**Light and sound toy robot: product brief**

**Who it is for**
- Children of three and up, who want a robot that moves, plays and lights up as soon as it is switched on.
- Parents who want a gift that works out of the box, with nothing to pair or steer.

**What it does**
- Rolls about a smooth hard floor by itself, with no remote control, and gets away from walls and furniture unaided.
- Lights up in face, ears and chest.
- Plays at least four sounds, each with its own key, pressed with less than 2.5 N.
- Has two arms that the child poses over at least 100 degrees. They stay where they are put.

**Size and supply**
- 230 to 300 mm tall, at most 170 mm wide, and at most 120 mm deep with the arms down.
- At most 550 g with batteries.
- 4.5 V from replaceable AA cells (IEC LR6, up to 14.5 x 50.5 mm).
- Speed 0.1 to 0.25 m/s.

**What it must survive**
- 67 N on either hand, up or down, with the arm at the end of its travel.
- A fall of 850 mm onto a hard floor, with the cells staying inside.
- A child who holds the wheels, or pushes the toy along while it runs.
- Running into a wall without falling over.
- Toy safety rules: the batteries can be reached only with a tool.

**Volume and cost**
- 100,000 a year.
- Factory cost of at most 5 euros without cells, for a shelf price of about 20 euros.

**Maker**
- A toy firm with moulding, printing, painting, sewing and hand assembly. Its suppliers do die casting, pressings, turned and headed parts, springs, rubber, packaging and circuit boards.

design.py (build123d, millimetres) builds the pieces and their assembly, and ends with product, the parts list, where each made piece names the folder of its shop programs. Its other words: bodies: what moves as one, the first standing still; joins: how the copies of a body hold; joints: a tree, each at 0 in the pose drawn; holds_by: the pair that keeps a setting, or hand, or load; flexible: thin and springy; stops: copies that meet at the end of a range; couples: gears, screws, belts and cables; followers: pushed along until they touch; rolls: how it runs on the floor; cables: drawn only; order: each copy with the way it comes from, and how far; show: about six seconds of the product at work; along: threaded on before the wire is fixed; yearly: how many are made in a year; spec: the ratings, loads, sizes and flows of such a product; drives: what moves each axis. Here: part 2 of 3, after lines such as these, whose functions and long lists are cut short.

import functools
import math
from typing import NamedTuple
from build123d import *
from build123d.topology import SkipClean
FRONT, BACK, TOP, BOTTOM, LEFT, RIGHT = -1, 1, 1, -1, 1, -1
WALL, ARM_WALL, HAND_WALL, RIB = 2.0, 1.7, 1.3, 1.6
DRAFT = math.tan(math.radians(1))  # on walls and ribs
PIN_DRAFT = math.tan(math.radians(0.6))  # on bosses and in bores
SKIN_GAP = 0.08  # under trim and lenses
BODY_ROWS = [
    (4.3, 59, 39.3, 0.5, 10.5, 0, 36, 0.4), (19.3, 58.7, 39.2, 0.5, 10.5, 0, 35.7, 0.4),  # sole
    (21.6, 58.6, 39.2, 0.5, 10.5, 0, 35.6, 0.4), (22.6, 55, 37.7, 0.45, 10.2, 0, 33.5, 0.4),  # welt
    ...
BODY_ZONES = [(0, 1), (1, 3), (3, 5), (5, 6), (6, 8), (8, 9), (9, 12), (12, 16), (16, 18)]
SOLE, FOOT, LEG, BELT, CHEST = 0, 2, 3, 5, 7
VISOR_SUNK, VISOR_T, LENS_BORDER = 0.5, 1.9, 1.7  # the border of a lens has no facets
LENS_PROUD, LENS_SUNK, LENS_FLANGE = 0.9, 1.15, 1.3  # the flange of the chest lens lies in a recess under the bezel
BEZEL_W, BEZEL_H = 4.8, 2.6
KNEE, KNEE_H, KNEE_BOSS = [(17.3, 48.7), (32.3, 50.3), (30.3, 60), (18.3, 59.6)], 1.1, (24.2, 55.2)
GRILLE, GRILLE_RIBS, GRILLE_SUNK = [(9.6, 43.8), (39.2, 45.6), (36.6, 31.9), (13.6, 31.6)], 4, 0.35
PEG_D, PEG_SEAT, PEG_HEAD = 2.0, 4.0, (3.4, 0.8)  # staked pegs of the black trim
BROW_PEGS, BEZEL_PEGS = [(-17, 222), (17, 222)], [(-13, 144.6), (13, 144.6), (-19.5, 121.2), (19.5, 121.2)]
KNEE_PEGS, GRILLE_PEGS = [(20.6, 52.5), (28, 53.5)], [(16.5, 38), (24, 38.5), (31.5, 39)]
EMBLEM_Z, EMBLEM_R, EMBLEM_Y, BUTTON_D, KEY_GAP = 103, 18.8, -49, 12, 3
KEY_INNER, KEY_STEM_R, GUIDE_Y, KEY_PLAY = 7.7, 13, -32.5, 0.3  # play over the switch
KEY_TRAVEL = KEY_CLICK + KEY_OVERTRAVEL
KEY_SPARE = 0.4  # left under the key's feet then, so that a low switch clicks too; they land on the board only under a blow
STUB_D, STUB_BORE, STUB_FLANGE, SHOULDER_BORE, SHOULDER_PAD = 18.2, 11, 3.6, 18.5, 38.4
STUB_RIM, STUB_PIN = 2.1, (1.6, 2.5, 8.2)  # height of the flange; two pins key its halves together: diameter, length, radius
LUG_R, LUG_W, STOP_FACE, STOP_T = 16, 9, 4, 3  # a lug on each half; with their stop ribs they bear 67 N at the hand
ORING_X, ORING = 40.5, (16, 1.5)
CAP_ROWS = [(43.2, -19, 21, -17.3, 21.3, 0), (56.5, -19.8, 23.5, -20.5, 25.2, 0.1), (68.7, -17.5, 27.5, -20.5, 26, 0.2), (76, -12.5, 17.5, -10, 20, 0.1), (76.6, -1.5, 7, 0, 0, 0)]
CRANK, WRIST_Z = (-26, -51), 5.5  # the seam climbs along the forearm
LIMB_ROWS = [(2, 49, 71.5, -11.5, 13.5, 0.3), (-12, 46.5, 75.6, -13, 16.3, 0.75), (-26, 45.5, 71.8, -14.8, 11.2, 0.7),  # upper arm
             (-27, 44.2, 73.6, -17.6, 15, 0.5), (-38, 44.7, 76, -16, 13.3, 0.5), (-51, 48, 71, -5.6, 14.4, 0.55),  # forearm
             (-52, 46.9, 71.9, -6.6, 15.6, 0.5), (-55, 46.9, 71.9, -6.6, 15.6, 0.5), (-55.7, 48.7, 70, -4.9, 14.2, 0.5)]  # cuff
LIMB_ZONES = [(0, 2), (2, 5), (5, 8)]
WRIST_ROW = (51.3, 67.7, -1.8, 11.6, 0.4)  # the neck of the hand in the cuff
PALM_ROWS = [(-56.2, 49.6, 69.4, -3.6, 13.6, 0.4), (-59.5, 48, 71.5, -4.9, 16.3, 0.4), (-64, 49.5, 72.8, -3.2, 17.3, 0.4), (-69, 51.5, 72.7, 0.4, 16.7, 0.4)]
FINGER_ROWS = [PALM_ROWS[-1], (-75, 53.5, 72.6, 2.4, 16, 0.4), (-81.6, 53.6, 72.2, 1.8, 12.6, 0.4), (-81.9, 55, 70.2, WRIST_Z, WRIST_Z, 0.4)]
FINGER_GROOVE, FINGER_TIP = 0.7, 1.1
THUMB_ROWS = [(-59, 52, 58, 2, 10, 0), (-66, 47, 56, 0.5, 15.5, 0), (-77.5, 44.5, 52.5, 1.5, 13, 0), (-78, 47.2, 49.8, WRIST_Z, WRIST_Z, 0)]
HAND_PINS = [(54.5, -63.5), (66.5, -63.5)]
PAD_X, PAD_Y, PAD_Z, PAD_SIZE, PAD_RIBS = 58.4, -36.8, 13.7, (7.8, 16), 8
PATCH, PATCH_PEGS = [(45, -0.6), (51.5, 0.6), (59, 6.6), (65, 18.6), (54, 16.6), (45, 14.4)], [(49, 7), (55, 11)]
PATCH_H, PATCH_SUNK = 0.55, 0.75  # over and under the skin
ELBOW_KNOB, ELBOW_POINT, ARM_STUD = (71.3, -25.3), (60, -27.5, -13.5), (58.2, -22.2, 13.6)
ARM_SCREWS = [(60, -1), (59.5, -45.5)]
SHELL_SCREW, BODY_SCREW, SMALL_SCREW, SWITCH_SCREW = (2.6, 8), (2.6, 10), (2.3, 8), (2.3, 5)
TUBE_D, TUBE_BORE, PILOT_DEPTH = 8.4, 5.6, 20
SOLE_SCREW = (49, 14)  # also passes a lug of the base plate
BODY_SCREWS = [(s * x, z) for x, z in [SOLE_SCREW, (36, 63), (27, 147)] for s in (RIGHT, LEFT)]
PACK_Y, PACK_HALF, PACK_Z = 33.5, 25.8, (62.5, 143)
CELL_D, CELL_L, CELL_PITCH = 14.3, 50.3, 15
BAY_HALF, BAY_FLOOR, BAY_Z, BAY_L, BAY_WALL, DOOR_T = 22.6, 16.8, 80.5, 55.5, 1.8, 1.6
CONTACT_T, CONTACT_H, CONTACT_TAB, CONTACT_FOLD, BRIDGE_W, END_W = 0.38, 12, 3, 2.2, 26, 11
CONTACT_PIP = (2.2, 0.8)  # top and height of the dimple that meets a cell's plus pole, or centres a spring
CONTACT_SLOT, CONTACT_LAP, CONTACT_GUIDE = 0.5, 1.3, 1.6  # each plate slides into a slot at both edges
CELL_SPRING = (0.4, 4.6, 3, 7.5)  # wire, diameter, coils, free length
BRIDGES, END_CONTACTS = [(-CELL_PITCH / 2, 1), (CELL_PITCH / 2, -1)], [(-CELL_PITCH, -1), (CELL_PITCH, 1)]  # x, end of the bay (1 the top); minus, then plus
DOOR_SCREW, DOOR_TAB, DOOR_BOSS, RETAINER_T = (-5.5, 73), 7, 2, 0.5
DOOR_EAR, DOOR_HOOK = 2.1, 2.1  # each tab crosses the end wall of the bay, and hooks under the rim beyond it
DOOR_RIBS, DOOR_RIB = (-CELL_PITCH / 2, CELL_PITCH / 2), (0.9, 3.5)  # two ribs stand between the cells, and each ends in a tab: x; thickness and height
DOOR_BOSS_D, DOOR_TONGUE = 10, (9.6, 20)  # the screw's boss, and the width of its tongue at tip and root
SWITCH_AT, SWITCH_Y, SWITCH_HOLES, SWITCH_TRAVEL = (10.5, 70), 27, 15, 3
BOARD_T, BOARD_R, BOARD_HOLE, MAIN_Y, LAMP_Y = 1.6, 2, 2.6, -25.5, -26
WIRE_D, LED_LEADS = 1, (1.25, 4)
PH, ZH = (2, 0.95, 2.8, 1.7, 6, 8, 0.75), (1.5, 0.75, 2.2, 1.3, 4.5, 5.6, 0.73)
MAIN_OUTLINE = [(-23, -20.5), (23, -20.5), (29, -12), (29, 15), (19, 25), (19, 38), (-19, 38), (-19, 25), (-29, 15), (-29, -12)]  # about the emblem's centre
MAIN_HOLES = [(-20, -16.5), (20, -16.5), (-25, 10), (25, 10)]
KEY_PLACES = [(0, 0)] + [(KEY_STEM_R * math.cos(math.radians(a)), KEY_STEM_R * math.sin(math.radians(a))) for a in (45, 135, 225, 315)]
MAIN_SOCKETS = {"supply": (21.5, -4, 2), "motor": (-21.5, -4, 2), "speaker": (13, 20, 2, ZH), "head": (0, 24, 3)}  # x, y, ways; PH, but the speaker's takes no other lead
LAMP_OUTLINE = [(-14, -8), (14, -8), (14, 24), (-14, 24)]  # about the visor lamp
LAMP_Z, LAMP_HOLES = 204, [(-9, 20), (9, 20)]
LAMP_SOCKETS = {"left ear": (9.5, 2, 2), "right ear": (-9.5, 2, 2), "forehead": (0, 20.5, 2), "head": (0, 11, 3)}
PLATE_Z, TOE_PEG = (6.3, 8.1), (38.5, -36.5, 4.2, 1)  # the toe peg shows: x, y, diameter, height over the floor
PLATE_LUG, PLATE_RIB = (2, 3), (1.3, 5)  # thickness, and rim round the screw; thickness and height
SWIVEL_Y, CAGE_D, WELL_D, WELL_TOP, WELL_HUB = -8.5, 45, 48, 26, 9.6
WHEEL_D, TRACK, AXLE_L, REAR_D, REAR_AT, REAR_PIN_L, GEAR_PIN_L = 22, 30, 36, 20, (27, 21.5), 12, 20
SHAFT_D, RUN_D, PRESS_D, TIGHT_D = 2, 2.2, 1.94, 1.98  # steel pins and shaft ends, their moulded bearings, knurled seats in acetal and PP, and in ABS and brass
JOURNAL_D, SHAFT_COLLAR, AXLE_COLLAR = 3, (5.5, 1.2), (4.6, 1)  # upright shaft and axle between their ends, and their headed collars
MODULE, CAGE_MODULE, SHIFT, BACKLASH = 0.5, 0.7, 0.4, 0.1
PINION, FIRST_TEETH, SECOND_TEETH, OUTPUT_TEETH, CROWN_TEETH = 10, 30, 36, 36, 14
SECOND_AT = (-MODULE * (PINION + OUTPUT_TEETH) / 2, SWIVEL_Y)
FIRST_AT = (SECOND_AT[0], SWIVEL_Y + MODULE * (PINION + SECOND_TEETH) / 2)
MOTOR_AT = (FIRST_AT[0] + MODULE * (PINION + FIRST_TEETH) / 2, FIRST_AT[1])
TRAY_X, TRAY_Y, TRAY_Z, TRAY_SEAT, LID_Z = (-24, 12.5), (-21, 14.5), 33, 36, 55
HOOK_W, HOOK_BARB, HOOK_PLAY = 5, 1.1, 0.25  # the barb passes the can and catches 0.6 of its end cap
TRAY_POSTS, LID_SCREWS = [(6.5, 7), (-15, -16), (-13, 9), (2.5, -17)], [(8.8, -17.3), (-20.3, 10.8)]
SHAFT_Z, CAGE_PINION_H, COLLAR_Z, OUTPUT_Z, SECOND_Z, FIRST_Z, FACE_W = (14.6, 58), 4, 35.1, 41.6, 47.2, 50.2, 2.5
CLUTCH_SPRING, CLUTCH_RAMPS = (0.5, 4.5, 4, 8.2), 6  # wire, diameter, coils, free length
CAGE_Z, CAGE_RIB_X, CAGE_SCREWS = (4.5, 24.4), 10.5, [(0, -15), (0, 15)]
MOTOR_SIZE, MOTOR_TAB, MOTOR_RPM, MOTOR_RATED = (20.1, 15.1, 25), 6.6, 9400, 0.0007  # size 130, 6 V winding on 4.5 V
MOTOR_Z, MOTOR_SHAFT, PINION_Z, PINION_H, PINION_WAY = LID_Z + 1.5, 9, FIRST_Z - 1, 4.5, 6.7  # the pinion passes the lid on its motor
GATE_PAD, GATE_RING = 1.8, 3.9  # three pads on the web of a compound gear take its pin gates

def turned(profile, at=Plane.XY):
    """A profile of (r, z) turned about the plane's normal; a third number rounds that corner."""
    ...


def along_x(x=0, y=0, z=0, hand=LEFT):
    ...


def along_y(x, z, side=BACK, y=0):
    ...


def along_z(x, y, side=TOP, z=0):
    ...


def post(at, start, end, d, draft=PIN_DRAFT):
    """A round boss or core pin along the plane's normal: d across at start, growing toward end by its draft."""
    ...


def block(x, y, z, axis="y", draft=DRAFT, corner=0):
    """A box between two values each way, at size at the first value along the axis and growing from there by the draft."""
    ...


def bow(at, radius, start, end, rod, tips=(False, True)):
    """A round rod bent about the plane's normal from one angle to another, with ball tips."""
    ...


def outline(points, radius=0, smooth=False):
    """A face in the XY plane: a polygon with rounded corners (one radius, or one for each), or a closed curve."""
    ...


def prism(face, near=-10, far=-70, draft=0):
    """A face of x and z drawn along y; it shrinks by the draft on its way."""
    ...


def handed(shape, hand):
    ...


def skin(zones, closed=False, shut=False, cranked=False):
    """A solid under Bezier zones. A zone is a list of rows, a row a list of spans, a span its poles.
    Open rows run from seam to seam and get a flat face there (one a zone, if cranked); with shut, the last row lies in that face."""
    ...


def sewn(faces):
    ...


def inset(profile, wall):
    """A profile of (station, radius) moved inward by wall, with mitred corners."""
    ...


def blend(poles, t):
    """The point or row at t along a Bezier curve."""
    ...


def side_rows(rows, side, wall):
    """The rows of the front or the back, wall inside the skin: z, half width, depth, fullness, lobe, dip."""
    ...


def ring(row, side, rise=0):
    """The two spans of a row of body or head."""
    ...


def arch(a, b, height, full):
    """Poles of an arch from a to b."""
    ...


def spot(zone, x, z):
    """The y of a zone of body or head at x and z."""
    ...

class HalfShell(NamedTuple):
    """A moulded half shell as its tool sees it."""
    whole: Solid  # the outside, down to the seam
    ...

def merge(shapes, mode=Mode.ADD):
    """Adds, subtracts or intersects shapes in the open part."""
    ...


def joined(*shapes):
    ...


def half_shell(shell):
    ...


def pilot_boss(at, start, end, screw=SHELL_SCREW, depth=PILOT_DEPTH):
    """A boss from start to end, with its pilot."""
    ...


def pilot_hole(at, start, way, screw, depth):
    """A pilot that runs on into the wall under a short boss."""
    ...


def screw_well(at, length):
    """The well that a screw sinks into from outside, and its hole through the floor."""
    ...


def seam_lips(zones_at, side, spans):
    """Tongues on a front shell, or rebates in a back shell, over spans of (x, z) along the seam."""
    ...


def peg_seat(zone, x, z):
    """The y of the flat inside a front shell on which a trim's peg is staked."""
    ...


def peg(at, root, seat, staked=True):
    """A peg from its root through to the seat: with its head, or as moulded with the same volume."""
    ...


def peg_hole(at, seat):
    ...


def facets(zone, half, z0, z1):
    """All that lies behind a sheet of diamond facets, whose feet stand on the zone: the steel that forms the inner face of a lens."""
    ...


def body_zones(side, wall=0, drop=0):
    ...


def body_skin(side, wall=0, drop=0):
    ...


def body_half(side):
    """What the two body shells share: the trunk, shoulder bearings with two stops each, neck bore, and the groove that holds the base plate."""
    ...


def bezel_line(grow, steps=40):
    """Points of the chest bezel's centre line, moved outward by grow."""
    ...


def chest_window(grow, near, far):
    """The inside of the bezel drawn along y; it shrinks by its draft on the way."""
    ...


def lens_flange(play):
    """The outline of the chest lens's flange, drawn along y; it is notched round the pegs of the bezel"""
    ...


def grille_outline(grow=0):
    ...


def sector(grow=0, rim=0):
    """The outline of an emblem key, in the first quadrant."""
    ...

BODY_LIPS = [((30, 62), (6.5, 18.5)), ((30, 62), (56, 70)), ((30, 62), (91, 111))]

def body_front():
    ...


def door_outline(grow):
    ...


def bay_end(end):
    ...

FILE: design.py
@functools.cache
def body_back():
    outer, room, inside, mouths = body_half(BACK)
    # Battery bay, door seat and switch well
    door, (sx, sz), top = PACK_Y - DOOR_T, SWITCH_AT, bay_end(1)
    seat, cup = door - DOOR_BOSS - RETAINER_T, DOOR_BOSS_D / 2 + 0.2
    pack = block((-PACK_HALF, PACK_HALF), (PACK_Y, 14), PACK_Z, corner=3)
    outer.append(pack.fillet(1, pack.edges().group_by(Axis.Y)[-1]))
    room.append(block((WALL - PACK_HALF, PACK_HALF - WALL), (PACK_Y - WALL, 13), (PACK_Z[0] + WALL, PACK_Z[1] - WALL), corner=1.5))
    inside += [post(along_y(x, z), 0, 40, TUBE_D) for x, z in BODY_SCREWS]
    inside.append(block((-BAY_HALF - BAY_WALL, BAY_HALF + BAY_WALL), (BAY_FLOOR - BAY_WALL, PACK_Y), (BAY_Z - BAY_WALL, top + BAY_WALL), corner=1.5))
    inside.append(block((DOOR_SCREW[0] - cup - BAY_WALL, DOOR_SCREW[0] + cup + BAY_WALL), (seat - 1.8, PACK_Y), (DOOR_SCREW[1] - cup - BAY_WALL, BAY_Z), corner=1))
    inside.append(post(along_y(*DOOR_SCREW), seat - 7, door, 7))
    inside.append(block((sx - 5.8, sx + 5.8), (SWITCH_Y, PACK_Y), (sz - 4.2, sz + 4.2), corner=1))
    ears = [along_y(sx + s * SWITCH_HOLES / 2, sz) for s in (LEFT, RIGHT)]
    inside += [post(at, SWITCH_Y, PACK_Y, 2 * SWITCH_SCREW[0]) for at in ears]
    mouths += [pilot_hole(at, SWITCH_Y, BACK, SWITCH_SCREW, 5.1) for at in ears]
    tabs = [(x - DOOR_TAB / 2 - 0.3, x + DOOR_TAB / 2 + 0.3) for x in DOOR_RIBS]
    mouths += [block(tab, (door + 0.1, door - 4), (top + DOOR_EAR + 0.1, top + DOOR_EAR + DOOR_HOOK + 0.5)) for tab in tabs]  # the door's tabs hook under the rim
    with BuildPart() as bay:
        add(block((-BAY_HALF, BAY_HALF), (BAY_FLOOR, PACK_Y + 1), (BAY_Z, top), draft=PIN_DRAFT, corner=1))
        add([block((x - 0.5, x + 0.5), (BAY_FLOOR + 3.4, BAY_FLOOR - 1), (BAY_Z + 8, top - 8)) for x in (-CELL_PITCH / 2, CELL_PITCH / 2)], mode=Mode.SUBTRACT)
        add([block((-PACK_HALF, PACK_HALF), (BAY_FLOOR + CONTACT_H, BAY_FLOOR - 1), (bay_end(end) + end, bay_end(end) - end * CONTACT_GUIDE), draft=PIN_DRAFT) for end in (1, -1)], mode=Mode.SUBTRACT)
        for places, width in ((BRIDGES, BRIDGE_W), (END_CONTACTS, END_W)):
            for x, end in places:
                for half, deep in ((width / 2 + 0.15, CONTACT_SLOT), (width / 2 - CONTACT_LAP, CONTACT_GUIDE + 1)):
                    add(block((x - half, x + half), (BAY_FLOOR, BAY_FLOOR + CONTACT_H + 1), (bay_end(end), bay_end(end) - end * deep), draft=PIN_DRAFT))
        add([prism(door_outline(0.2), door, PACK_Y + 1), *[block(tab, (door - 2, PACK_Y + 1), (top - 0.5, top + DOOR_EAR + 0.2)) for tab in tabs]])
        add([block((x - CONTACT_TAB / 2 - 0.15, x + CONTACT_TAB / 2 + 0.15), (BAY_FLOOR - 2.3, BAY_FLOOR + 1), (bay_end(end), bay_end(end) - end * 1.1), draft=0) for x, end in BRIDGES + END_CONTACTS])
        add(turned([(0, seat - 5.6), (2, seat - 5.6), (2, seat), (cup, seat), (cup + 0.05, door + 1), (0, door + 1)], along_y(*DOOR_SCREW)))  # M3 heat-set insert
    well = joined(block((sx - 4.3, sx + 4.3), (SWITCH_Y + 1.4, PACK_Y + 1), (sz - 2.7, sz + 2.7), corner=1), block((sx - 3.5, sx + 3.5), (SWITCH_Y - 0.5, PACK_Y), (sz - 2, sz + 2)))
    outside = [bay.solid(), well] + [screw_well(along_y(x, z), 40) for x, z in BODY_SCREWS]
    return HalfShell(joined(*outer), joined(*room), inside, mouths + seam_lips(body_zones, BACK, BODY_LIPS), outside)


def make_body_front():
    return half_shell(body_front())


def make_body_back():
    return half_shell(body_back())


def pegs_in(zone, places, staked, root=0.7):
    face = body_zones(FRONT)[zone]
    return [peg(along_y(x, z), spot(face, x, z) - root, peg_seat(face, x, z), staked) for x, z in places]


def bezel_curve(grow, lift):
    chest = body_zones(FRONT, -SKIN_GAP - 0.05)[CHEST]
    return Wire([Edge.make_spline([(x, spot(chest, x, z) - lift, z) for x, z in bezel_line(grow)], periodic=True, parameters=list(range(41)))])


def make_bezel(staked=True):
    r = BEZEL_W / 2
    crown = [bezel_curve(grow, lift * BEZEL_H) for grow, lift in ((r, 0.35), (0.62 * r, 0.82), (0, 1), (-0.62 * r, 0.82), (-r, 0.35))]
    foot = [bezel_curve(r, 0), bezel_curve(-r, 0)]
    sheets = [Shell.make_loft(curves) for curves in (crown, [crown[-1], foot[1]], foot, [foot[0], crown[0]])]
    with BuildPart() as bezel:
        merge(sewn([face for sheet in sheets for face in sheet.faces()]))
        merge(pegs_in(CHEST, BEZEL_PEGS, staked, 1.3))
    return bezel.part


def make_chest_lens():
    """Smooth outside and faceted inside; the bezel traps its flange."""
    back = LENS_SUNK - SKIN_GAP
    with BuildPart() as flange:
        merge(lens_flange(0))
        merge(body_skin(FRONT, -0.02), Mode.INTERSECT)
    with BuildPart() as field:
        merge(chest_window(0.4 - LENS_BORDER, -24, -48))
        merge(facets(body_zones(FRONT, back - 0.15)[CHEST], 28, 121, 143), Mode.INTERSECT)
    with BuildPart() as lens:
        merge(chest_window(0.02, -24, -48))
        merge(body_skin(FRONT, -LENS_PROUD), Mode.INTERSECT)
        merge(flange.part)
        merge([body_skin(FRONT, back), field.part], Mode.SUBTRACT)
    return lens.part


def make_knee(hand=LEFT, staked=True):
    x, z = KNEE_BOSS
    with BuildPart() as knee:
        merge(prism(outline(KNEE, (0.8, 0.8, 4.5, 4)), -30, -48, PIN_DRAFT))
        merge(body_skin(FRONT, -KNEE_H - SKIN_GAP), Mode.INTERSECT)
        merge(turned([(0, -1), (4, -1), (3.6, 2.5, 0.6), (2.4, 2.5), (2.1, 3), (1.3, 3), (1, 2.6), (0, 2.6)], along_y(x, z, FRONT, spot(body_zones(FRONT)[LEG], x, z))))
        merge(body_skin(FRONT, -SKIN_GAP), Mode.SUBTRACT)
        merge(pegs_in(LEG, KNEE_PEGS, staked))
    return handed(knee.part, hand)


def make_grille(hand=LEFT, staked=True):
    first, last = BODY_ZONES[FOOT]
    row = lambda t, lift: ring(blend([(z, w + lift, d + lift, *rest) for z, w, d, *rest in side_rows(BODY_ROWS, FRONT, 0)[first:last + 1]], t), FRONT)
    ribs = [[row(0.315 + 0.67 * (k + step) / GRILLE_RIBS, lift) for step, lift in ((0, 0.95), (0.15, 2.1), (0.85, 2.1), (1, 0.95))] for k in range(GRILLE_RIBS)]
    ribs = [[ring((25, 54, 38, 0.4, 9, 0), FRONT), ribs[0][0]], *ribs, [ribs[-1][-1], ring((50, 46, 31, 0.4, 6, 0), FRONT)]]
    with BuildPart() as grille:
        merge(prism(grille_outline(), -25, -54, PIN_DRAFT))
        merge(skin(ribs), Mode.INTERSECT)
        merge(body_skin(FRONT, GRILLE_SUNK - SKIN_GAP), Mode.SUBTRACT)
        merge(pegs_in(FOOT, GRILLE_PEGS, staked, 0.4))
    return handed(grille.part, hand)


KEY_FOOT = GUIDE_Y - MAIN_Y + KEY_PLAY + KEY_TRAVEL + KEY_SPARE


def key_stem(x, y, top):
    """The stem that presses a tactile switch"""
    return post(along_z(x, y), GUIDE_Y - MAIN_Y + 5 + KEY_PLAY, top, 2.4)


def make_sector_key():
    """Built along z, from the back of the guide."""
    high, dome, taper = GUIDE_Y - EMBLEM_Y, 50, math.degrees(PIN_DRAFT)
    crown = lambda less: Solid.make_sphere(dome - less, Plane((0, 0, high - dome), (0, 0, -1), (1, -1, 0)))
    with BuildPart() as key:
        add(Solid.extrude_taper(Pos(0, 0, -1.2) * sector(), (0, 0, high + 2), taper))
        add(crown(0), mode=Mode.INTERSECT)
        fillet(key.faces().filter_by(GeomType.SPHERE)[0].edges(), 1)
        extrude(sector(0, 1.5), -1.2)  # lip behind the guide
        add(Solid.extrude_taper(Pos(0, 0, -1.3) * sector(-1.2), (0, 0, high + 2), taper) & crown(1.4), mode=Mode.SUBTRACT)
        add(key_stem(*KEY_PLACES[1], high - 2.5))
        wall, along, rim = (KEY_GAP / 2 + 0.07, KEY_GAP / 2 + 1.13), (10, 13), (EMBLEM_R + 0.4) * math.cos(math.radians(45))
        add([block(*spans, (KEY_FOOT, -1.2), "z", PIN_DRAFT) for spans in ((wall, along), (along, wall))] + [post(along_z(rim, rim), KEY_FOOT, -1.2, 1.8)])  # three feet round the switch
    return key.part


def make_centre_key():
    r, high = BUTTON_D / 2, GUIDE_Y - EMBLEM_Y
    with BuildPart() as key:
        add(turned([(r - 1.1, -1.2), (r + 1.2, -1.2), (r + 1.2, 0), (r + 0.1, 0), (r - 0.1, high - 0.6, 1), (3.5, high - 0.6), (3.2, high), (2.4, high), (2.1, high - 0.5), (0, high - 0.5), (0, high - 2), (r - 1.3, high - 2)]))
        add(key_stem(*KEY_PLACES[0], high - 1.5))
        add(turned([(r - 0.25, KEY_FOOT), (r + 0.75, KEY_FOOT), (r + 0.85, -1.2), (r - 0.35, -1.2)]))  # its foot is a ring round the switch
    return key.part


# ---- Arms and hands


def seam_z(y):
    return WRIST_Z * min(max((y - CRANK[0]) / (CRANK[1] - CRANK[0]), 0), 1)


def arm_side(side):
    """All that lies above or below the cranked seam of an arm."""
    line = [(60, 0), (CRANK[0], 0), (CRANK[1], WRIST_Z), (-130, WRIST_Z), (-130, side * 80), (60, side * 80)]
    return Solid.extrude(Plane.YZ.offset(-10) * outline(line), (130, 0, 0))


def limb_ring(row, side, wall=0, tilt=0):
    """An arch over the seam; tilt leans an end face by its draft."""
    y, inner, outer, low, high, full = row
    mid = seam_z(y)
    height = (high if side == TOP else low) - mid
    return [[(x, y + tilt * abs(h), mid + h) for x, h in arch(inner + wall, outer - wall, height and height - side * wall, full)]]


@functools.cache
def cap_skin(side, wall=0):
    rings = []
    stations = inset([(r[0], (r[2] - r[1] + r[4] - r[3]) / 4) for r in CAP_ROWS], wall)
    for k, ((x, front, rear, low, high, full), (moved, radius)) in enumerate(zip(CAP_ROWS, stations)):
        less, height = (rear - front + high - low) / 4 - radius, high if side == TOP else low
        x, tilt = (x + wall, DRAFT) if k == 0 else (moved, 0)
        rings.append([[(x + tilt * abs(h), y, h) for y, h in arch(front + less, rear - less, height and height - side * less, full)]])
    return skin([rings], shut=True)


def wrist(side, y0, y1, grow):
    """A length of the hand's neck; its ends lean in by their draft."""
    return skin([[limb_ring((y, *WRIST_ROW), side, -grow, tilt) for y, tilt in ((y0, -DRAFT), (y1, DRAFT))]])


def arm_half(side):
    rings = [limb_ring(row, side, tilt=DRAFT * (row == LIMB_ROWS[-1])) for row in LIMB_ROWS]
    elbow, forearm, cuff = LIMB_ROWS[2], LIMB_ROWS[3], LIMB_ROWS[5]
    rooms = [limb_ring(row, side, ARM_WALL) for row in (*LIMB_ROWS[:3], (-30, *forearm[1:]), LIMB_ROWS[4], cuff)] + [limb_ring((-54, *cuff[1:]), side, ARM_WALL - 0.4, DRAFT)]
    half, axis, r, (root, cord) = arm_side(side), along_x(), STUB_D / 2, ORING
    flange = SHOULDER_PAD - 0.25
    stub = [(0, flange - STUB_FLANGE), (r + STUB_RIM, flange - STUB_FLANGE + 0.2), (r + STUB_RIM, flange - 0.1), (r, flange), (r, ORING_X - 1.05), (root / 2, ORING_X - 0.95, 0.3),
            (root / 2, ORING_X + 0.95, 0.3), (r, ORING_X + 1.05), (r, 44.5), (0, 44.5)]
    lug = block((flange - STUB_FLANGE + 0.35, flange - 0.22), (-LUG_W / 2, LUG_W / 2), (side * LUG_R, side * (STUB_BORE / 2 + 2)), "z", PIN_DRAFT)  # meets the stops
    knob = (turned([(0, -1.5), (4.4, -1.5), (4, 3, 1.6), (0, 3.3)], along_x(*ELBOW_KNOB, -0.3)), bow(Plane((ELBOW_KNOB[0] - 18, ELBOW_KNOB[1], 0), (1, 0, 0), (0, 1, 0)), 18.4, -16, 16, 2.1, (True, True)))
    whole = [cap_skin(side), skin([rings[a:b + 1] for a, b in LIMB_ZONES], cranked=True), turned(stub, axis) & half, lug, *[part & half for part in knob]]
    room = joined(cap_skin(side, WALL + 0.1), skin([rooms[:3], rooms[2:6], rooms[5:]], cranked=True))
    return whole, room, [post(axis, flange - STUB_FLANGE - 1, 47, STUB_BORE, 0) & half, wrist(side, -53, -57, 0.15)]


def stub_pins():
    return [along_z(SHOULDER_PAD - 0.25 - STUB_FLANGE / 2, s * STUB_PIN[2]) for s in (FRONT, BACK)]


def arm_seat(y):
    """The level at which a screw's boss and well meet."""
    return seam_z(y - 3)


def patch_depth(x, y):
    return max(point.Z for point, _ in cap_skin(TOP).find_intersection_points(Axis((x, y, 0), (0, 0, 1))))


def pad_pegs():
    return [(PAD_X, PAD_Y + 4.5), (PAD_X, PAD_Y - 2.5)]


@functools.cache
def arm_top():
    whole, room, mouths = arm_half(TOP)
    w, l = PAD_SIZE
    mouths += [socket(STUB_PIN[0] + 0.2, 0, STUB_PIN[1] + 0.4, at) for at in stub_pins()]
    whole.append(block((PAD_X - w / 2 - 0.3, PAD_X + w / 2 + 0.3), (PAD_Y - l / 2 - 0.3, PAD_Y + l / 2 + 0.3), (PAD_Z, 11), "z", 0.15, 1.3))  # land for the pad
    x, y, z = ARM_STUD
    whole.append(block((x - 1.9, x + 1.9), (y - 1.9, y + 1.9), (z, z - 4), "z", 0.15, 0.8))
    seats = [(x, y, round(patch_depth(x, y) - PEG_SEAT, 1)) for x, y in PATCH_PEGS] + [(x, y, PAD_Z - PEG_SEAT) for x, y in pad_pegs()]
    inside = [pilot_boss(along_z(x, y), arm_seat(y), 26, depth=7 if y < CRANK[0] else 17) for x, y in ARM_SCREWS] + [post(along_z(x, y), z, 26, 4.2) for x, y, z in seats]
    with BuildPart() as recess:
        extrude(Plane.XY.offset(5) * patch_outline(0.25), 21, dir=(0, 0, 1))
        merge(cap_skin(TOP, PATCH_SUNK), Mode.SUBTRACT)
    return HalfShell(joined(*whole), room, inside, mouths, [recess.part] + [peg_hole(along_z(x, y), z) for x, y, z in seats])


@functools.cache
def arm_bottom():
    whole, room, mouths = arm_half(BOTTOM)
    x, y, z = ELBOW_POINT
    whole.append(bow(Plane((x, y, z + 12), (0, 0, -1), (0, 1, 0)), 13.3, -17, 17, 3.2, (True, True)))
    wells = [along_z(x, y, BOTTOM, arm_seat(y)) for x, y in ARM_SCREWS]
    tubes = [post(at, 0, 26, TUBE_D) for at in wells]
    r, high = STUB_PIN[0] / 2, STUB_PIN[1]
    pins = [turned([(0, 0), (r + 0.02, 0), (r, high - 0.3), (r - 0.3, high), (0, high)], at) for at in stub_pins()]
    return HalfShell(joined(*whole), room, tubes, mouths, [screw_well(at, 26) for at in wells], [tubes[1] & arm_side(TOP), *pins])


def make_arm_top(hand=LEFT):
    return handed(half_shell(arm_top()), hand)


def make_arm_bottom(hand=LEFT):
    return handed(half_shell(arm_bottom()), hand)


def finger_ring(row, side, groove, tip):
    """An arch in three spans, one for each finger, with a groove between them and a round tip on each."""
    poles, cuts = limb_ring(row, side)[0], (0, 0.39, 0.61, 1)
    spans = []
    for a, b in zip(cuts, cuts[1:]):
        span = [blend([blend(poles[j:j + 6 - k], a) for j in range(k + 1)], b) for k in range(6)]
        ends = {0: a > 0, 5: b < 1}
        spans.append([(x, y - tip * (0, 0.6, 1.2, 1.2, 0.6, 0)[k], z - side * groove * ends.get(k, -0.25 * (1 < k < 4))) for k, (x, y, z) in enumerate(span)])
    return spans


def hand_half(side):
    groove = FINGER_GROOVE * (1 if side == TOP else 0.35)
    palm = [finger_ring(row, side, 0, 0) if k else [[(x, y - DRAFT * abs(z - WRIST_Z), z) for x, y, z in span] for span in finger_ring(row, side, 0, 0)] for k, row in enumerate(PALM_ROWS)]
    fingers = [finger_ring(row, side, groove * g, FINGER_TIP * t) for row, g, t in zip(FINGER_ROWS, (0, 1, 1.5, 0), (0, 0, 0.8, 1))]
    thumb = skin([[limb_ring(row, side) for row in THUMB_ROWS]], shut=True)
    whole = joined(skin([palm, fingers], shut=True), thumb, wrist(side, -53, -57.5, 0), wrist(side, -52.2, -53.8, 1.05))
    last = (-78, 58, 68.5, WRIST_Z, WRIST_Z, 0.4) if side == TOP else (-67, 54, 69, WRIST_Z, WRIST_Z, 0.4)
    rows = [(-57.6, *PALM_ROWS[0][1:]), (-60.5, *PALM_ROWS[1][1:])] + ([(-69, 51, 73.3, 0, 19.3, 0.4), (-78.5, 56, 71, 0, 13, 0.3)] if side == TOP else [(-66.5, 51, 72, -1.5, 0, 0.4)])
    room = skin([[limb_ring(row, side, HAND_WALL, -DRAFT * (row == rows[0])) for row in rows] + [limb_ring(last, side)]], shut=True)
    return whole, room, [wrist(side, -51, -59, -HAND_WALL)]


@functools.cache
def hand_top():
    whole, room, mouths = hand_half(TOP)
    sockets = [turned([(0.8, 0), (1.7, 0), (1.85, 14), (0, 14), (0, 6), (0.74, 6)], along_z(x, y, TOP, WRIST_Z)) for x, y in HAND_PINS]
    return HalfShell(whole, room, sockets, mouths)


@functools.cache
def hand_bottom():
    whole, room, mouths = hand_half(BOTTOM)
    pins = [turned([(0, 0), (0.78, 0), (0.75, 2.6), (0.5, 3), (0, 3)], along_z(x, y, TOP, WRIST_Z)) for x, y in HAND_PINS]
    return HalfShell(whole, room, [post(along_z(x, y, BOTTOM, WRIST_Z), 0, 14, 3) for x, y in HAND_PINS], mouths, [], pins)


def make_hand_top(hand=LEFT):
    return handed(half_shell(hand_top()), hand)


def make_hand_bottom(hand=LEFT):
    return handed(half_shell(hand_bottom()), hand)


def make_pad(staked=True):
    w, l = PAD_SIZE
    pitch = (l - 1) / PAD_RIBS
    with BuildPart() as pad:
        with BuildSketch(Plane.YZ):
            with BuildLine():
                crests = [(pitch * (k / 2 - PAD_RIBS / 2), 1.1 + 0.7 * (k % 2)) for k in range(2 * PAD_RIBS + 1)]
                for k in range(PAD_RIBS):
                    ThreePointArc(*crests[2 * k:2 * k + 3])
                Polyline(crests[-1], (l / 2, 1.1), (l / 2, 0), (-l / 2, 0), (-l / 2, 1.1), crests[0])
            make_face()
        extrude(amount=w, both=True)
        add(block((-w / 2 + 0.3, w / 2 - 0.3), (-l / 2 + 0.35, l / 2 - 0.35), (2, 0), "z", 0.15, 0.8), mode=Mode.INTERSECT)
        add([peg(along_z(0, y - PAD_Y, BOTTOM), -0.5, PEG_SEAT, staked) for _, y in pad_pegs()])
    return pad.part


def patch_outline(grow=0):
    middle = Vector(PATCH_PEGS[0]) / 2 + Vector(PATCH_PEGS[1]) / 2
    points = [Vector(point) + (Vector(point) - middle).normalized() * grow for point in PATCH]
    with BuildSketch() as patch:
        with BuildLine():
            Spline(*points[:4])
            Spline(*points[3:])
            Line(points[-1], points[0])
        make_face()
        fillet(patch.vertices(), 1.5)
    return patch.face()


def make_patch(hand=LEFT, staked=True):
    with BuildPart() as patch:
        extrude(patch_outline(), 30, dir=(0, 0, 1))
        merge(cap_skin(TOP, -PATCH_H), Mode.INTERSECT)
        merge(cap_skin(TOP, PATCH_SUNK - SKIN_GAP), Mode.SUBTRACT)
        merge([peg(along_z(x, y, BOTTOM), 0.25 - patch_depth(x, y), -round(patch_depth(x, y) - PEG_SEAT, 1), staked) for x, y in PATCH_PEGS])
    return handed(patch.part, hand)




def gear_face(teeth, shift, module=MODULE):
    """Involute teeth of 20 degrees, the first on +x."""
    angle, pitch = math.radians(20), module * teeth / 2
    base, tip, root = pitch * math.cos(angle), pitch + module * (1 + shift - 0.1 * (shift > 0)), pitch - module * (1.25 - shift)
    involute = lambda r: math.sqrt(max(r / base, 1) ** 2 - 1) - math.acos(min(base / r, 1))
    half = lambda r: (module * (math.pi / 2 + 2 * shift * math.tan(angle)) - BACKLASH / 2) / (2 * pitch) + involute(pitch) - involute(r)
    radii = [max(base, root) + (tip - max(base, root)) * k for k in (0, 0.5, 1)]
    point = lambda r, a: (r * math.cos(a), r * math.sin(a))
    edges = []
    for k in range(teeth):
        a, step = 2 * math.pi * k / teeth, 2 * math.pi / teeth
        for way in (-1, 1):
            edges.append(Edge.make_three_point_arc(*[point(r, a + way * half(r)) for r in radii]))
            if root < base:
                edges.append(Edge.make_line(point(root, a + way * half(base)), point(base, a + way * half(base))))
        edges.append(Edge.make_line(point(tip, a - half(tip)), point(tip, a + half(tip))))
        edges.append(Edge.make_line(point(root, a + half(radii[0])), point(root, a + step - half(radii[0]))))
    return Face(Wire(edges))


def bore(d, z0, z1, at=Plane.XY):
    """A hole with a lead-in at each end."""
    r = d / 2
    return turned([(0, z0), (r + 0.25, z0), (r, z0 + 0.3), (r, z1 - 0.3), (r + 0.25, z1), (0, z1)], at)


def socket(d, mouth, floor, at):
    """A blind hole, d across at its floor, with draft and a lead-in."""
    r = d / 2 + PIN_DRAFT * abs(floor - mouth)
    return turned([(0, mouth), (r + 0.25, mouth), (r, mouth + math.copysign(0.3, floor - mouth)), (d / 2, floor), (0, floor)], at)


PINION_FLOOR = MOTOR_Z - MOTOR_SHAFT - PINION_Z


def make_motor_pinion():
    """It is pressed on until the floor of its bore meets the end of the shaft."""
    r = PRESS_D / 2
    with BuildPart() as pinion:
        extrude(gear_face(PINION, SHIFT), PINION_H, dir=(0, 0, 1))
        add(post(Plane.XY, PINION_FLOOR - 1.2, 0, 3.9))
        add(turned([(0, PINION_FLOOR), (r, PINION_FLOOR), (r, PINION_H - 0.3), (r + 0.25, PINION_H), (0, PINION_H)]), mode=Mode.SUBTRACT)
    return pinion.part


def gate_ring(radius):
    return [(radius * math.cos(math.radians(a)), radius * math.sin(math.radians(a))) for a in (0, 120, 240)]

def compound_gear(teeth, below):
    """A wheel on z = 0 with a pinion under it, which runs on a steel pin."""
    rim = MODULE * teeth / 2 - 2.1
    with BuildPart() as gear:
        extrude(gear_face(teeth, -SHIFT), FACE_W, dir=(0, 0, 1))
        add(turned([(2.4, 1.4), (rim - 0.2, 1.4), (rim, FACE_W), (2.2, FACE_W)]), mode=Mode.SUBTRACT)
        add([post(along_z(x, y), FACE_W, 1.4, GATE_PAD, DRAFT) for x, y in gate_ring(GATE_RING)])
        extrude(gear_face(PINION, SHIFT), below, dir=(0, 0, -1))
        add(bore(RUN_D - 0.08, -below, FACE_W), mode=Mode.SUBTRACT)
    return gear.part


FIRST_FOOT, SECOND_FOOT = SECOND_Z - 0.3, OUTPUT_Z - 0.9  # where the pinions end; the output gear sinks 0.6 when the clutch slips


def make_first_gear():
    return compound_gear(FIRST_TEETH, FIRST_Z - FIRST_FOOT)


def make_second_gear():
    return compound_gear(SECOND_TEETH, SECOND_Z - SECOND_FOOT)


def clutch_ramps(z, grow=0):
    """Ridges with flanks of 45 degrees that hang from z; they ride out of their grooves at about 45 mN m: twice what spins the wheels, and short of stalling the motor."""
    ridge = Solid.extrude(Plane.YZ.offset(3.4 - grow) * outline([(-0.8 - grow, z), (0.8 + grow, z), (0.2 + grow, z - 0.6 - grow), (-0.2 - grow, z - 0.6 - grow)]), (2.4 + 2 * grow, 0, 0))
    return [ridge.rotate(Axis.Z, 360 * k / CLUTCH_RAMPS) for k in range(CLUTCH_RAMPS)]


def make_output_gear():
    with BuildPart() as gear:
        extrude(gear_face(OUTPUT_TEETH, -SHIFT), FACE_W, dir=(0, 0, 1))
        add(turned([(0, 0), (CLUTCH_SPRING[1] / 2 + 0.3, 0), (CLUTCH_SPRING[1] / 2 + 0.2, 0.6), (0, 0.6)]), mode=Mode.SUBTRACT)  # seat of the spring
        add(clutch_ramps(FACE_W, 0.04), mode=Mode.SUBTRACT)
        add(bore(JOURNAL_D + 0.12, 0.6, FACE_W), mode=Mode.SUBTRACT)
    return gear.part


def make_clutch_disc():
    with BuildPart() as disc:
        add(turned([(0, 0), (6.4, 0), (6.35, 1.6), (2.4, 1.6), (2.3, 2.7), (0, 2.7)]))
        add(clutch_ramps(0))
        add(bore(PRESS_D, 0, 2.7), mode=Mode.SUBTRACT)
    return disc.part


CLUTCH_FITTED = OUTPUT_Z + 0.6 - COLLAR_Z - SHAFT_COLLAR[1]
CELL_SPRING_FITTED = BAY_L - CELL_L - 2 * CONTACT_T - CONTACT_PIP[1]


def coil(spring, length):
    """The room that a coil spring takes as fitted"""
    wire, d = spring[:2]
    return turned([(d / 2 - wire, 0), (d / 2, 0), (d / 2, length), (d / 2 - wire, length)])


def make_clutch_spring():
    return coil(CLUTCH_SPRING, CLUTCH_FITTED)


def rod(length, d=SHAFT_D):
    return turned([(0, 0), (d / 2 - 0.2, 0), (d / 2, 0.3), (d / 2, length - 0.3), (d / 2 - 0.2, length), (0, length)])


def stepped(length, journal, collar_at, collar):
    """The profile of a headed shaft: a journal with a collar, between two thinner ends whose knurls pass its bearings."""
    end, r, (d, high) = SHAFT_D / 2, JOURNAL_D / 2, collar
    return [(0, 0), (end - 0.2, 0), (end, 0.3), (end, journal[0]), (r - 0.1, journal[0]), (r, journal[0] + 0.2), (r, collar_at), (d / 2, collar_at), (d / 2, collar_at + high), (r, collar_at + high),
            (r, journal[1] - 0.2), (r - 0.1, journal[1]), (end, journal[1]), (end, length - 0.3), (end - 0.2, length), (0, length)]


CROWN_X = CAGE_MODULE * (PINION / 2 + SHIFT + 1.2)  # the root of the crown's teeth, from the swivel axis
WHEEL_HUB_X = CAGE_RIB_X + 1.1
# Cage pinion and clutch disc are pressed up to the shoulders of the upright shaft, and the spring stands on its collar.
UPRIGHT_SHAFT = (SHAFT_Z[1] - SHAFT_Z[0], (CAGE_PINION_H, OUTPUT_Z + FACE_W - SHAFT_Z[0]), COLLAR_Z - SHAFT_Z[0], SHAFT_COLLAR)
# The wheels are pressed up to the shoulders of the axle, and the crown wheel up to its collar.
AXLE = (AXLE_L, (AXLE_L / 2 - WHEEL_HUB_X, AXLE_L / 2 + WHEEL_HUB_X), AXLE_L / 2 + CROWN_X - AXLE_COLLAR[1], AXLE_COLLAR)


def make_upright_shaft():
    return turned(stepped(*UPRIGHT_SHAFT))


def make_axle():
    return turned(stepped(*AXLE))


def make_gear_pin():
    return rod(GEAR_PIN_L)  # ISO 2338


def make_rear_pin():
    return rod(REAR_PIN_L)


def make_cage_pinion():
    with BuildPart() as pinion:
        extrude(gear_face(PINION, SHIFT, CAGE_MODULE), CAGE_PINION_H, dir=(0, 0, 1))
        Hole(TIGHT_D / 2)
    return pinion.part


CROWN_TOOTH = [(5.0, 0.92, 0.38, 1.25), (6.3, 1.28, 0.36, 1.2)]  # radius, half width at root and tip, height


def make_crown_wheel():
    """Built along z with its teeth up, their roots on z = 0."""
    hub = CROWN_X - CAGE_RIB_X + 1.1
    with BuildPart() as crown:
        add(turned([(0, hub), (2.9, hub), (3, -1.6), (6.4, -1.6), (6.45, 0), (0, 0)]))
        tooth = Solid.make_loft([Wire.make_polygon([(r, -root, -0.1), (r, root, -0.1), (r, tip, high), (r, -tip, high)]) for r, root, tip, high in CROWN_TOOTH], ruled=True)
        add([tooth.rotate(Axis.Z, 360 * (k + 0.5) / CROWN_TEETH) for k in range(CROWN_TEETH)])
        add(bore(JOURNAL_D - 0.08, hub, 0), mode=Mode.SUBTRACT)
    return crown.part


def make_drive_wheel():
    """Built along z, which points outward, about the middle of the tread."""
    r, hub = WHEEL_D / 2 - 2, WHEEL_HUB_X - TRACK / 2
    with BuildPart() as wheel:
        add(turned([(0, hub), (2.3, hub), (2.4, -0.7), (r - 1.3, -0.7), (r - 1.2, -2.5), (r, -2.5), (r, -0.8), (r + 0.6, -0.5), (r + 0.6, 0.5), (r, 0.8), (r, 2.5), (r - 1.2, 2.5), (r - 1.3, 0.7), (2.4, 0.7), (2.3, 3), (0, 3)]))
        add(bore(PRESS_D, hub, 3), mode=Mode.SUBTRACT)
    return wheel.part


def make_tyre():
    r = 0.97 * (WHEEL_D / 2 - 2)  # stretched over its wheel
    return turned([(r, -2.5), (WHEEL_D / 2, -2.5, 1), (WHEEL_D / 2, 2.5, 1), (r, 2.5), (r, 0.8), (r + 0.6, 0.5), (r + 0.6, -0.5), (r, -0.8)])


def make_rear_wheel():
    r = REAR_D / 2
    half = [(2.3, 3), (2.4, 0.8), (r - 1.7, 0.8), (r - 1.6, 2.5), (r - 0.05, 2.5, 0.8)]
    with BuildPart() as wheel:
        add(turned([(0, 3), *half, (r, 0), *[(p[0], -p[1], *p[2:]) for p in half[::-1]], (0, -3)]))
        add(bore(RUN_D, -3, 3), mode=Mode.SUBTRACT)
    return wheel.part


def make_thrust_washer():
    return turned([(3.2, 0), (6, 0), (6, 1.6), (3.2, 1.6)])


def make_cage():
    """About the swivel axis, at its height over the floor."""
    r, (foot, top), axle = CAGE_D / 2, CAGE_Z, WHEEL_D / 2
    hub = SHAFT_Z[0] + CAGE_PINION_H + 0.2
    with BuildPart() as cage:
        add(turned([(r - 1.3, foot), (r, foot), (r - 0.25, top, 1), (3, top), (2.95, top + 6.2), (2.6, top + 6.6), (0, top + 6.6), (0, hub), (2.9, hub), (3, top - 1.4), (r - 1.55, top - 1.4)]))
        for hand, play in ((LEFT, 0), (RIGHT, 0.3)):  # one end of the axle may lift, so that its wheel slips in a turn
            x = hand * CAGE_RIB_X
            add(block((x - 0.8, x + 0.8), (-5, 5), (axle - 3, top - 0.5), "z", PIN_DRAFT))
            w, roof = JOURNAL_D / 2 + 0.1, axle + JOURNAL_D / 2 + 0.02 + play
            slot = outline([(-w - 0.4, axle - 3), (-w, axle - 2.3), (-w, roof), (w, roof), (w, axle - 2.3), (w + 0.4, axle - 3)], (0, 0, JOURNAL_D / 2, JOURNAL_D / 2, 0, 0))
            add(Solid.extrude(Plane.YZ.offset(x - 2) * slot, (4, 0, 0)), mode=Mode.SUBTRACT)
        add([pilot_boss(along_z(x, y), foot + 2.4, top - 0.5, SMALL_SCREW, 15.8) for x, y in CAGE_SCREWS])
        add(bore(JOURNAL_D + 0.15, hub, top + 6.6), mode=Mode.SUBTRACT)
    return cage.part


def make_cage_cover():
    r, foot, axle = CAGE_D / 2, CAGE_Z[0], WHEEL_D / 2
    with BuildPart() as cover:
        add(turned([(0, foot - 1.6), (r - 0.03, foot - 1.6, 0.8), (r, foot), (r - 1.45, foot), (r - 1.5, foot + 0.9), (r - 1.8, foot + 1.2), (r - 2.6, foot + 1.2), (r - 2.7, foot - 0.3), (0, foot - 0.3)]))
        for hand in (LEFT, RIGHT):
            x = hand * CAGE_RIB_X
            add(block((x - 0.7, x + 0.7), (0.1 - JOURNAL_D / 2, JOURNAL_D / 2 - 0.1), (axle - JOURNAL_D / 2 - 0.1, foot - 0.5), "z", PIN_DRAFT))  # closes the axle's slot
            add(block((hand * TRACK / 2 - 3.1, hand * TRACK / 2 + 3.1), (-9.6, 9.6), (foot + 1.5, foot - 2), "z", corner=1.5), mode=Mode.SUBTRACT)
        for x, y in CAGE_SCREWS:
            add(post(along_z(x, y), foot + 2.4, foot - 0.5, 7.4))
            add(turned([(0, foot - 2), (2.55, foot - 2), (2.5, foot + 0.9), (1.3, foot + 0.9), (1.3, foot + 3), (0, foot + 3)], along_z(x, y)), mode=Mode.SUBTRACT)
    return cover.part


def plate_outline(less=0):
    """The inside of the skirt at the height of the base plate, less its play."""
    rows = {side: side_rows(BODY_ROWS, side, WALL + 0.3 + less)[0] for side in (FRONT, BACK)}
    return Face(Wire([Edge.make_bezier(*[(x, y, 0) for x, y, _ in span]) for side in rows for span in ring(rows[side], side)]))


def wheel_hood(hand, grow):
    """The room for a rear wheel, grown by a wall."""
    (x, y), r = REAR_AT, REAR_D / 2 + 0.8 + grow
    with BuildPart() as hood:
        add(block((hand * x - 3.2 - grow, hand * x + 3.2 + grow), (y - r, y + r), (REAR_D / 2 + r, PLATE_Z[grow > 0] - 0.5), "z", PIN_DRAFT))
        fillet(hood.edges().group_by(Axis.Z)[-1].filter_by(Axis.X), r - 1)
    return hood.part


def plate_lug(hand):
    """A rib from the cage housing that ends in a lug, which a body screw clamps between the shells."""
    (x, z), (t, rim), foot = SOLE_SCREW, PLATE_LUG, PLATE_Z[1] - 0.5
    side = outline([(WELL_D / 2 - 2, foot), (x + rim + 0.2, foot), (x + rim, z + rim + 0.5), (x - 2 * rim, z + rim + 0.5), (WELL_D / 2 - 2, PLATE_Z[1] + PLATE_RIB[1] + 1)], (0, 0, 2, 6, 0))
    lean = PIN_DRAFT * (z + rim - foot)
    section = Solid.extrude(Plane.YZ * outline([(-t - lean, foot), (lean, foot), (0, z + rim + 0.6), (-t, z + rim + 0.6)]), (x + 10, 0, 0))
    return handed(prism(side, 2, -t - 2) & section, hand)


def make_base_plate():
    (low, high), r, top, (px, py, d, clear) = PLATE_Z, WELL_D / 2, WELL_TOP, TOE_PEG
    swivel, hub, (rib, rib_h), (wx, wy) = along_z(0, SWIVEL_Y), WELL_HUB / 2, PLATE_RIB, REAR_AT
    with BuildPart() as plate:
        merge(Solid.make_loft([Pos(0, 0, z) * plate_outline(less).outer_wire() for z, less in ((low, 0.4), (low + 0.4, 0), (high - 0.4, 0), (high, 0.4))], ruled=True))
        merge(turned([(0, high - 0.5), (r + 1.6, high - 0.5), (r + 1.3, top + 1.8, 2), (hub + 0.06, top + 1.8), (hub, TRAY_Z - 0.3), (hub - 0.3, TRAY_Z), (0, TRAY_Z)], swivel))  # cage housing; its hub centres the gear tray
        merge([plate_lug(hand) for hand in (LEFT, RIGHT)])
        merge([block((hand * (wx + 3) - rib / 2, hand * (wx + 3) + rib / 2), (py - 3, wy), (high + rib_h, high - 0.5), "z", PIN_DRAFT) for hand in (LEFT, RIGHT)])
        merge(block((-wx, wx), (wy + 4.5, wy + 4.5 + rib), (high + rib_h, high - 0.5), "z", PIN_DRAFT))
        for x, y in TRAY_POSTS:  # a rib from the hub to each post
            merge(block((hub - 1, math.hypot(x, y - SWIVEL_Y) - 1.6), (-rib / 2, rib / 2), (TRAY_Z - 1.8, top + 1), "z", PIN_DRAFT).rotate(Axis.Z, math.degrees(math.atan2(y - SWIVEL_Y, x))).translate((0, SWIVEL_Y, 0)))
        merge([wheel_hood(hand, RIB) for hand in (LEFT, RIGHT)])
        merge([turned([(0, clear), (d / 2 - 0.1, clear, 1), (d / 2, low + 0.5), (0, low + 0.5)], along_z(hand * px, py)) for hand in (LEFT, RIGHT)])
        merge([post(along_z(x, y), TRAY_Z, top + 1, 2 * SMALL_SCREW[0]) for x, y in TRAY_POSTS])
        merge([pilot_hole(along_z(x, y), TRAY_Z, BOTTOM, SMALL_SCREW, 5.6) for x, y in TRAY_POSTS], Mode.SUBTRACT)
        merge(turned([(0, low - 1), (r + 0.1, low - 1), (r - 0.2, top, 0.6), (3.4, top), (3.12, top + 0.4), (3.08, top + 5), (3.06, TRAY_Z + 1), (0, TRAY_Z + 1)], swivel), Mode.SUBTRACT)
        for hand in (LEFT, RIGHT):
            merge([wheel_hood(hand, 0), post(along_x(hand * REAR_AT[0], REAR_AT[1], REAR_D / 2), -6, 6, TIGHT_D, 0)], Mode.SUBTRACT)
            merge(post(along_y(hand * SOLE_SCREW[0], SOLE_SCREW[1]), -PLATE_LUG[0] - 1, 1, BODY_SCREW[0] + 0.3, 0), Mode.SUBTRACT)
    return plate.part


def frame_block(z, less=0, draft=PIN_DRAFT):
    return block((TRAY_X[0] + less, TRAY_X[1] - less), (TRAY_Y[0] + less, TRAY_Y[1] - less), z, "z", draft, 4.5 - less)


PIN_Z = TRAY_Z + 2  # floor of the gear pins' seats


def make_gear_tray():
    floor, shaft = TRAY_Z + 1.5, along_z(0, SWIVEL_Y)
    with BuildPart() as room:
        add(frame_block((floor, LID_Z + 1), 1.5))
        add([pilot_boss(along_z(x, y), LID_Z, floor - 0.5, SMALL_SCREW, 20) for x, y in LID_SCREWS], mode=Mode.SUBTRACT)
        add([post(along_z(*at), top - 0.1, floor - 0.5, 4.2) for at, top in ((FIRST_AT, FIRST_FOOT), (SECOND_AT, SECOND_FOOT))], mode=Mode.SUBTRACT)
        add(post(shaft, COLLAR_Z - 0.05, floor - 0.5, SHAFT_COLLAR[0] + 0.5), mode=Mode.SUBTRACT)
        add([post(along_z(x, y), TRAY_SEAT, floor - 0.5, 5.2) for x, y in TRAY_POSTS], mode=Mode.SUBTRACT)
    with BuildPart() as tray:
        add(frame_block((TRAY_Z, LID_Z)))
        add(room.part, mode=Mode.SUBTRACT)
        r, foot = WELL_HUB / 2 + 0.05, TRAY_Z - 1.5
        add(turned([(r, TRAY_Z), (r + 0.02, foot + 0.3), (r + 0.3, foot), (r + 1.15, foot), (r + 1.2, TRAY_Z)], shaft))  # pilot, round the hub of the base plate
        add([socket(SHAFT_D + 0.02, top - 0.1, PIN_Z, along_z(*at)) for at, top in ((FIRST_AT, FIRST_FOOT), (SECOND_AT, SECOND_FOOT))], mode=Mode.SUBTRACT)
        add([bore(JOURNAL_D + 0.2, TRAY_Z, COLLAR_Z - 0.05, shaft)] + [post(along_z(x, y), TRAY_Z, TRAY_SEAT, 2.6, 0) for x, y in TRAY_POSTS], mode=Mode.SUBTRACT)
    return tray.part


def can(grow):
    """The section of a size 130 motor."""
    with BuildSketch() as section:
        Circle(MOTOR_SIZE[0] / 2 + grow)
        Rectangle(30, MOTOR_SIZE[1] + 2 * grow, mode=Mode.INTERSECT)
    return section.face()


def hook_windows():
    """The ways by which the mould reaches under the barbs of the motor's hooks."""
    (x, y), flat, top = MOTOR_AT, MOTOR_SIZE[1] / 2 + 0.1, MOTOR_Z + MOTOR_SIZE[2] + HOOK_PLAY
    return [block((x - HOOK_W / 2 - 0.1, x + HOOK_W / 2 + 0.1), (y + s * (flat - 2.6), y + s * flat), (top, LID_Z - 1), "z", PIN_DRAFT) for s in (FRONT, BACK)]


def make_gear_lid():
    motor, shaft, flat, top = Pos(*MOTOR_AT, MOTOR_Z), along_z(0, SWIVEL_Y), MOTOR_SIZE[1] / 2, MOTOR_SIZE[2] + HOOK_PLAY
    hook = [(flat, 11), (flat + 1.7, 11), (flat + 1.5, top + 2.2), (flat + 0.4, top + 2.2), (flat - HOOK_BARB, top + 0.4), (flat - HOOK_BARB, top), (flat, top)]
    with BuildPart() as lid:
        add(frame_block((MOTOR_Z, LID_Z), -0.2))
        add(Solid.extrude_taper(motor * can(1.7), (0, 0, 12), math.degrees(PIN_DRAFT)))  # cradle
        add([post(along_z(*at), top + FACE_W + 0.2, MOTOR_Z - 0.5, 4.2) for at, top in ((FIRST_AT, FIRST_Z), (SECOND_AT, SECOND_Z))])
        add(post(shaft, LID_Z - 1.5, MOTOR_Z - 0.5, 4.6))
        add(Solid.extrude_taper(motor * can(0.05), (0, 0, 13), -math.degrees(PIN_DRAFT)), mode=Mode.SUBTRACT)
        add([Solid.extrude(motor * Rot(0, 0, angle) * (Plane.YZ.offset(-HOOK_W / 2) * outline(hook)), (HOOK_W * math.cos(math.radians(angle)), 0, 0)) for angle in (0, 180)])
        add(hook_windows(), mode=Mode.SUBTRACT)
        add([socket(SHAFT_D + 0.02, top + FACE_W + 0.2, LID_Z + 0.4, along_z(*at)) for at, top in ((FIRST_AT, FIRST_Z), (SECOND_AT, SECOND_Z))], mode=Mode.SUBTRACT)
        add([bore(RUN_D, LID_Z - 1.5, MOTOR_Z, shaft), bore(PINION_WAY, LID_Z, MOTOR_Z, along_z(*MOTOR_AT))], mode=Mode.SUBTRACT)
        add([post(along_z(x, y), LID_Z, MOTOR_Z, 2.6, 0) for x, y in LID_SCREWS], mode=Mode.SUBTRACT)
    return lid.part


# ---- Battery bay and boards


DOOR = along_y(*DOOR_SCREW, BACK, PACK_Y - DOOR_T)


def make_battery_door():
    inner, top, (rib, high), clear = PACK_Y - DOOR_T, bay_end(1), DOOR_RIB, CONTACT_GUIDE + 0.4
    with BuildPart() as door:
        add(prism(door_outline(0), inner, PACK_Y))
        for x in DOOR_RIBS:
            add(block((x - DOOR_TAB / 2, x + DOOR_TAB / 2), (inner - 1.5, inner + 0.05), (top - 5, top + DOOR_EAR + DOOR_HOOK), draft=0))
            add(block((x - rib / 2, x + rib / 2), (inner - high, inner + 0.1), (BAY_Z + clear, top - clear), draft=PIN_DRAFT))
        add([block((-BAY_HALF + 2, BAY_HALF - 2), (inner - 0.5, inner + 0.1), (z - 0.6, z + 0.6)) for z in (BAY_Z + 14, top - 14)])  # hold the cells down
        add(post(DOOR, -DOOR_BOSS, 0.5, DOOR_BOSS_D))
        add(turned([(0, -2.5), (1.6, -2.5), (1.6, -0.6), (3, -0.6), (3.05, 2), (0, 2)], DOOR), mode=Mode.SUBTRACT)
    return door.part


def contact_outline(width):
    """A contact in the flat: the plate over y = 0 and its solder tab under it."""
    w, t, tab = width / 2, CONTACT_TAB / 2, BAY_WALL + 0.05 + CONTACT_FOLD + math.pi / 4 * CONTACT_T
    return [(-t, -tab), (t, -tab), (t, 0), (w, 0), (w, CONTACT_H), (-w, CONTACT_H), (-w, 0), (-t, 0)], (0.5, 0.5, 0, 0.5, 1.5, 1.5, 0.5, 0)


def contact_pips(width):
    """A dimple on the axis of each cell."""
    return [(x, CELL_D / 2) for x in ((-CELL_PITCH / 2, CELL_PITCH / 2) if width == BRIDGE_W else (0,))]


def make_contact(width, folded=True):
    """The tab passes the floor of the bay and is folded over behind it."""
    t, floor = CONTACT_T, BAY_WALL + 0.05
    with BuildPart() as contact:
        extrude(outline(*contact_outline(width)), t, dir=(0, 0, 1))
        r, high = CONTACT_PIP[0] / 2, CONTACT_PIP[1]
        for z, mode in ((t, Mode.ADD), (0, Mode.SUBTRACT)):
            add([turned([(0, z), (r + high, z), (r, z + high), (0, z + high)], along_z(x, y)) for x, y in contact_pips(width)], mode=mode)
        if folded:
            split(bisect_by=Plane.ZX.offset(-floor))
            with BuildSketch(Plane.YZ):
                add(outline([(-floor, t), (-floor - t, t), (-floor - t, -CONTACT_FOLD), (-floor, -CONTACT_FOLD)], (0, 0.95 * t, 0, 0)))
            extrude(amount=CONTACT_TAB / 2, both=True)
    return contact.part


def make_bridge_contact(folded=True):
    return make_contact(BRIDGE_W, folded)


def make_end_contact(folded=True):
    return make_contact(END_W, folded)


def make_cell_spring():
    return coil(CELL_SPRING, CELL_SPRING_FITTED)


def plug_pins(x, y, ways, series=PH):
    """Pin 1 comes first."""
    return [(x + series[0] * (k - (ways - 1) / 2), y) for k in range(ways)]


def pin_hole(x, y, ways, series=PH):
    return series[-1]


def circuit_board(corners, holes, sockets):
    with BuildPart() as board:
        extrude(outline(corners, BOARD_R), BOARD_T, dir=(0, 0, 1))
        with Locations(*holes):
            Hole(BOARD_HOLE / 2)
        for at in sockets:
            with Locations(*plug_pins(*at)):
                Hole(pin_hole(*at) / 2)
    return board.part


def make_main_board():
    return circuit_board(MAIN_OUTLINE, MAIN_HOLES, MAIN_SOCKETS.values())


def make_lamp_board():
    return circuit_board(LAMP_OUTLINE, LAMP_HOLES, LAMP_SOCKETS.values())


# ---- Bought parts


def pan_screw(d, length, head, high, tip):
    with BuildPart() as screw:
        add(turned([(0, -length), (tip[0] / 2, -length), (d / 2, tip[1] - length), (d / 2, 0), (head / 2, 0), (head / 2, high, 0.5 * high), (0, high)]))
        with BuildSketch(Plane.XY.offset(high)):  # cross recess
            Rectangle(0.55 * head, 0.13 * head)
            Rectangle(0.13 * head, 0.55 * head)
        extrude(amount=-0.6 * high, mode=Mode.SUBTRACT)
    return screw.part


def make_tapping_screw(d, length):
    return pan_screw(d, length, 1.9 * d, 0.83 * d, (0.5, 0.8 * d))


def make_door_screw():
    return pan_screw(3, 6, 5.6, 2.4, (2.3, 0.35))  # ISO 7045


def make_retainer():
    """Its bore grips the thread, so that the screw stays with the door."""
    return turned([(1.5, 0), (3.5, 0), (3.5, RETAINER_T), (1.5, RETAINER_T)])


def make_insert():
    return turned([(1.5, 0), (2, 0), (2, -4), (1.5, -4)])


def make_o_ring():
    with BuildPart() as ring:
        Torus(sum(ORING) / 2, ORING[1] / 2)
    return ring.part


def make_cell():
    r, top = CELL_D / 2, CELL_L - 1.2
    return turned([(0, 0), (r, 0, 0.4), (r, top, 0.4), (2.55, top), (2.55, CELL_L), (0, CELL_L)])


def make_led(d, length):
    with BuildPart() as led:
        add(turned([(0, 0), (d / 2 + 0.4, 0), (d / 2 + 0.4, 1), (d / 2, 1), (d / 2, length, d / 2 - 0.15), (0, length)]))
        with Locations((-LED_LEADS[0], 0, -LED_LEADS[1] / 2), (LED_LEADS[0], 0, -LED_LEADS[1] / 2)):
            Box(0.5, 0.5, LED_LEADS[1])
    return led.part


def make_motor():
    length = MOTOR_SIZE[2]
    with BuildPart() as motor:
        extrude(can(0), length - 5, dir=(0, 0, -1))
        fillet(motor.faces().sort_by(Axis.Z)[-1].edges(), 0.9)
        extrude(can(-0.5), length, dir=(0, 0, -1))  # end cap
        add([post(Plane.XY, 0, 1.6, 6.1, 0), post(Plane.XY, -length, -length - 1.5, 6.1, 0)])  # bearings
        add(post(Plane.XY, -2.6, 2, SHAFT_D + 0.04, 0), mode=Mode.SUBTRACT)
        with Locations((-MOTOR_TAB, 0, -length - 1.5), (MOTOR_TAB, 0, -length - 1.5)):
            Box(0.4, 2, 3)
    return motor.part
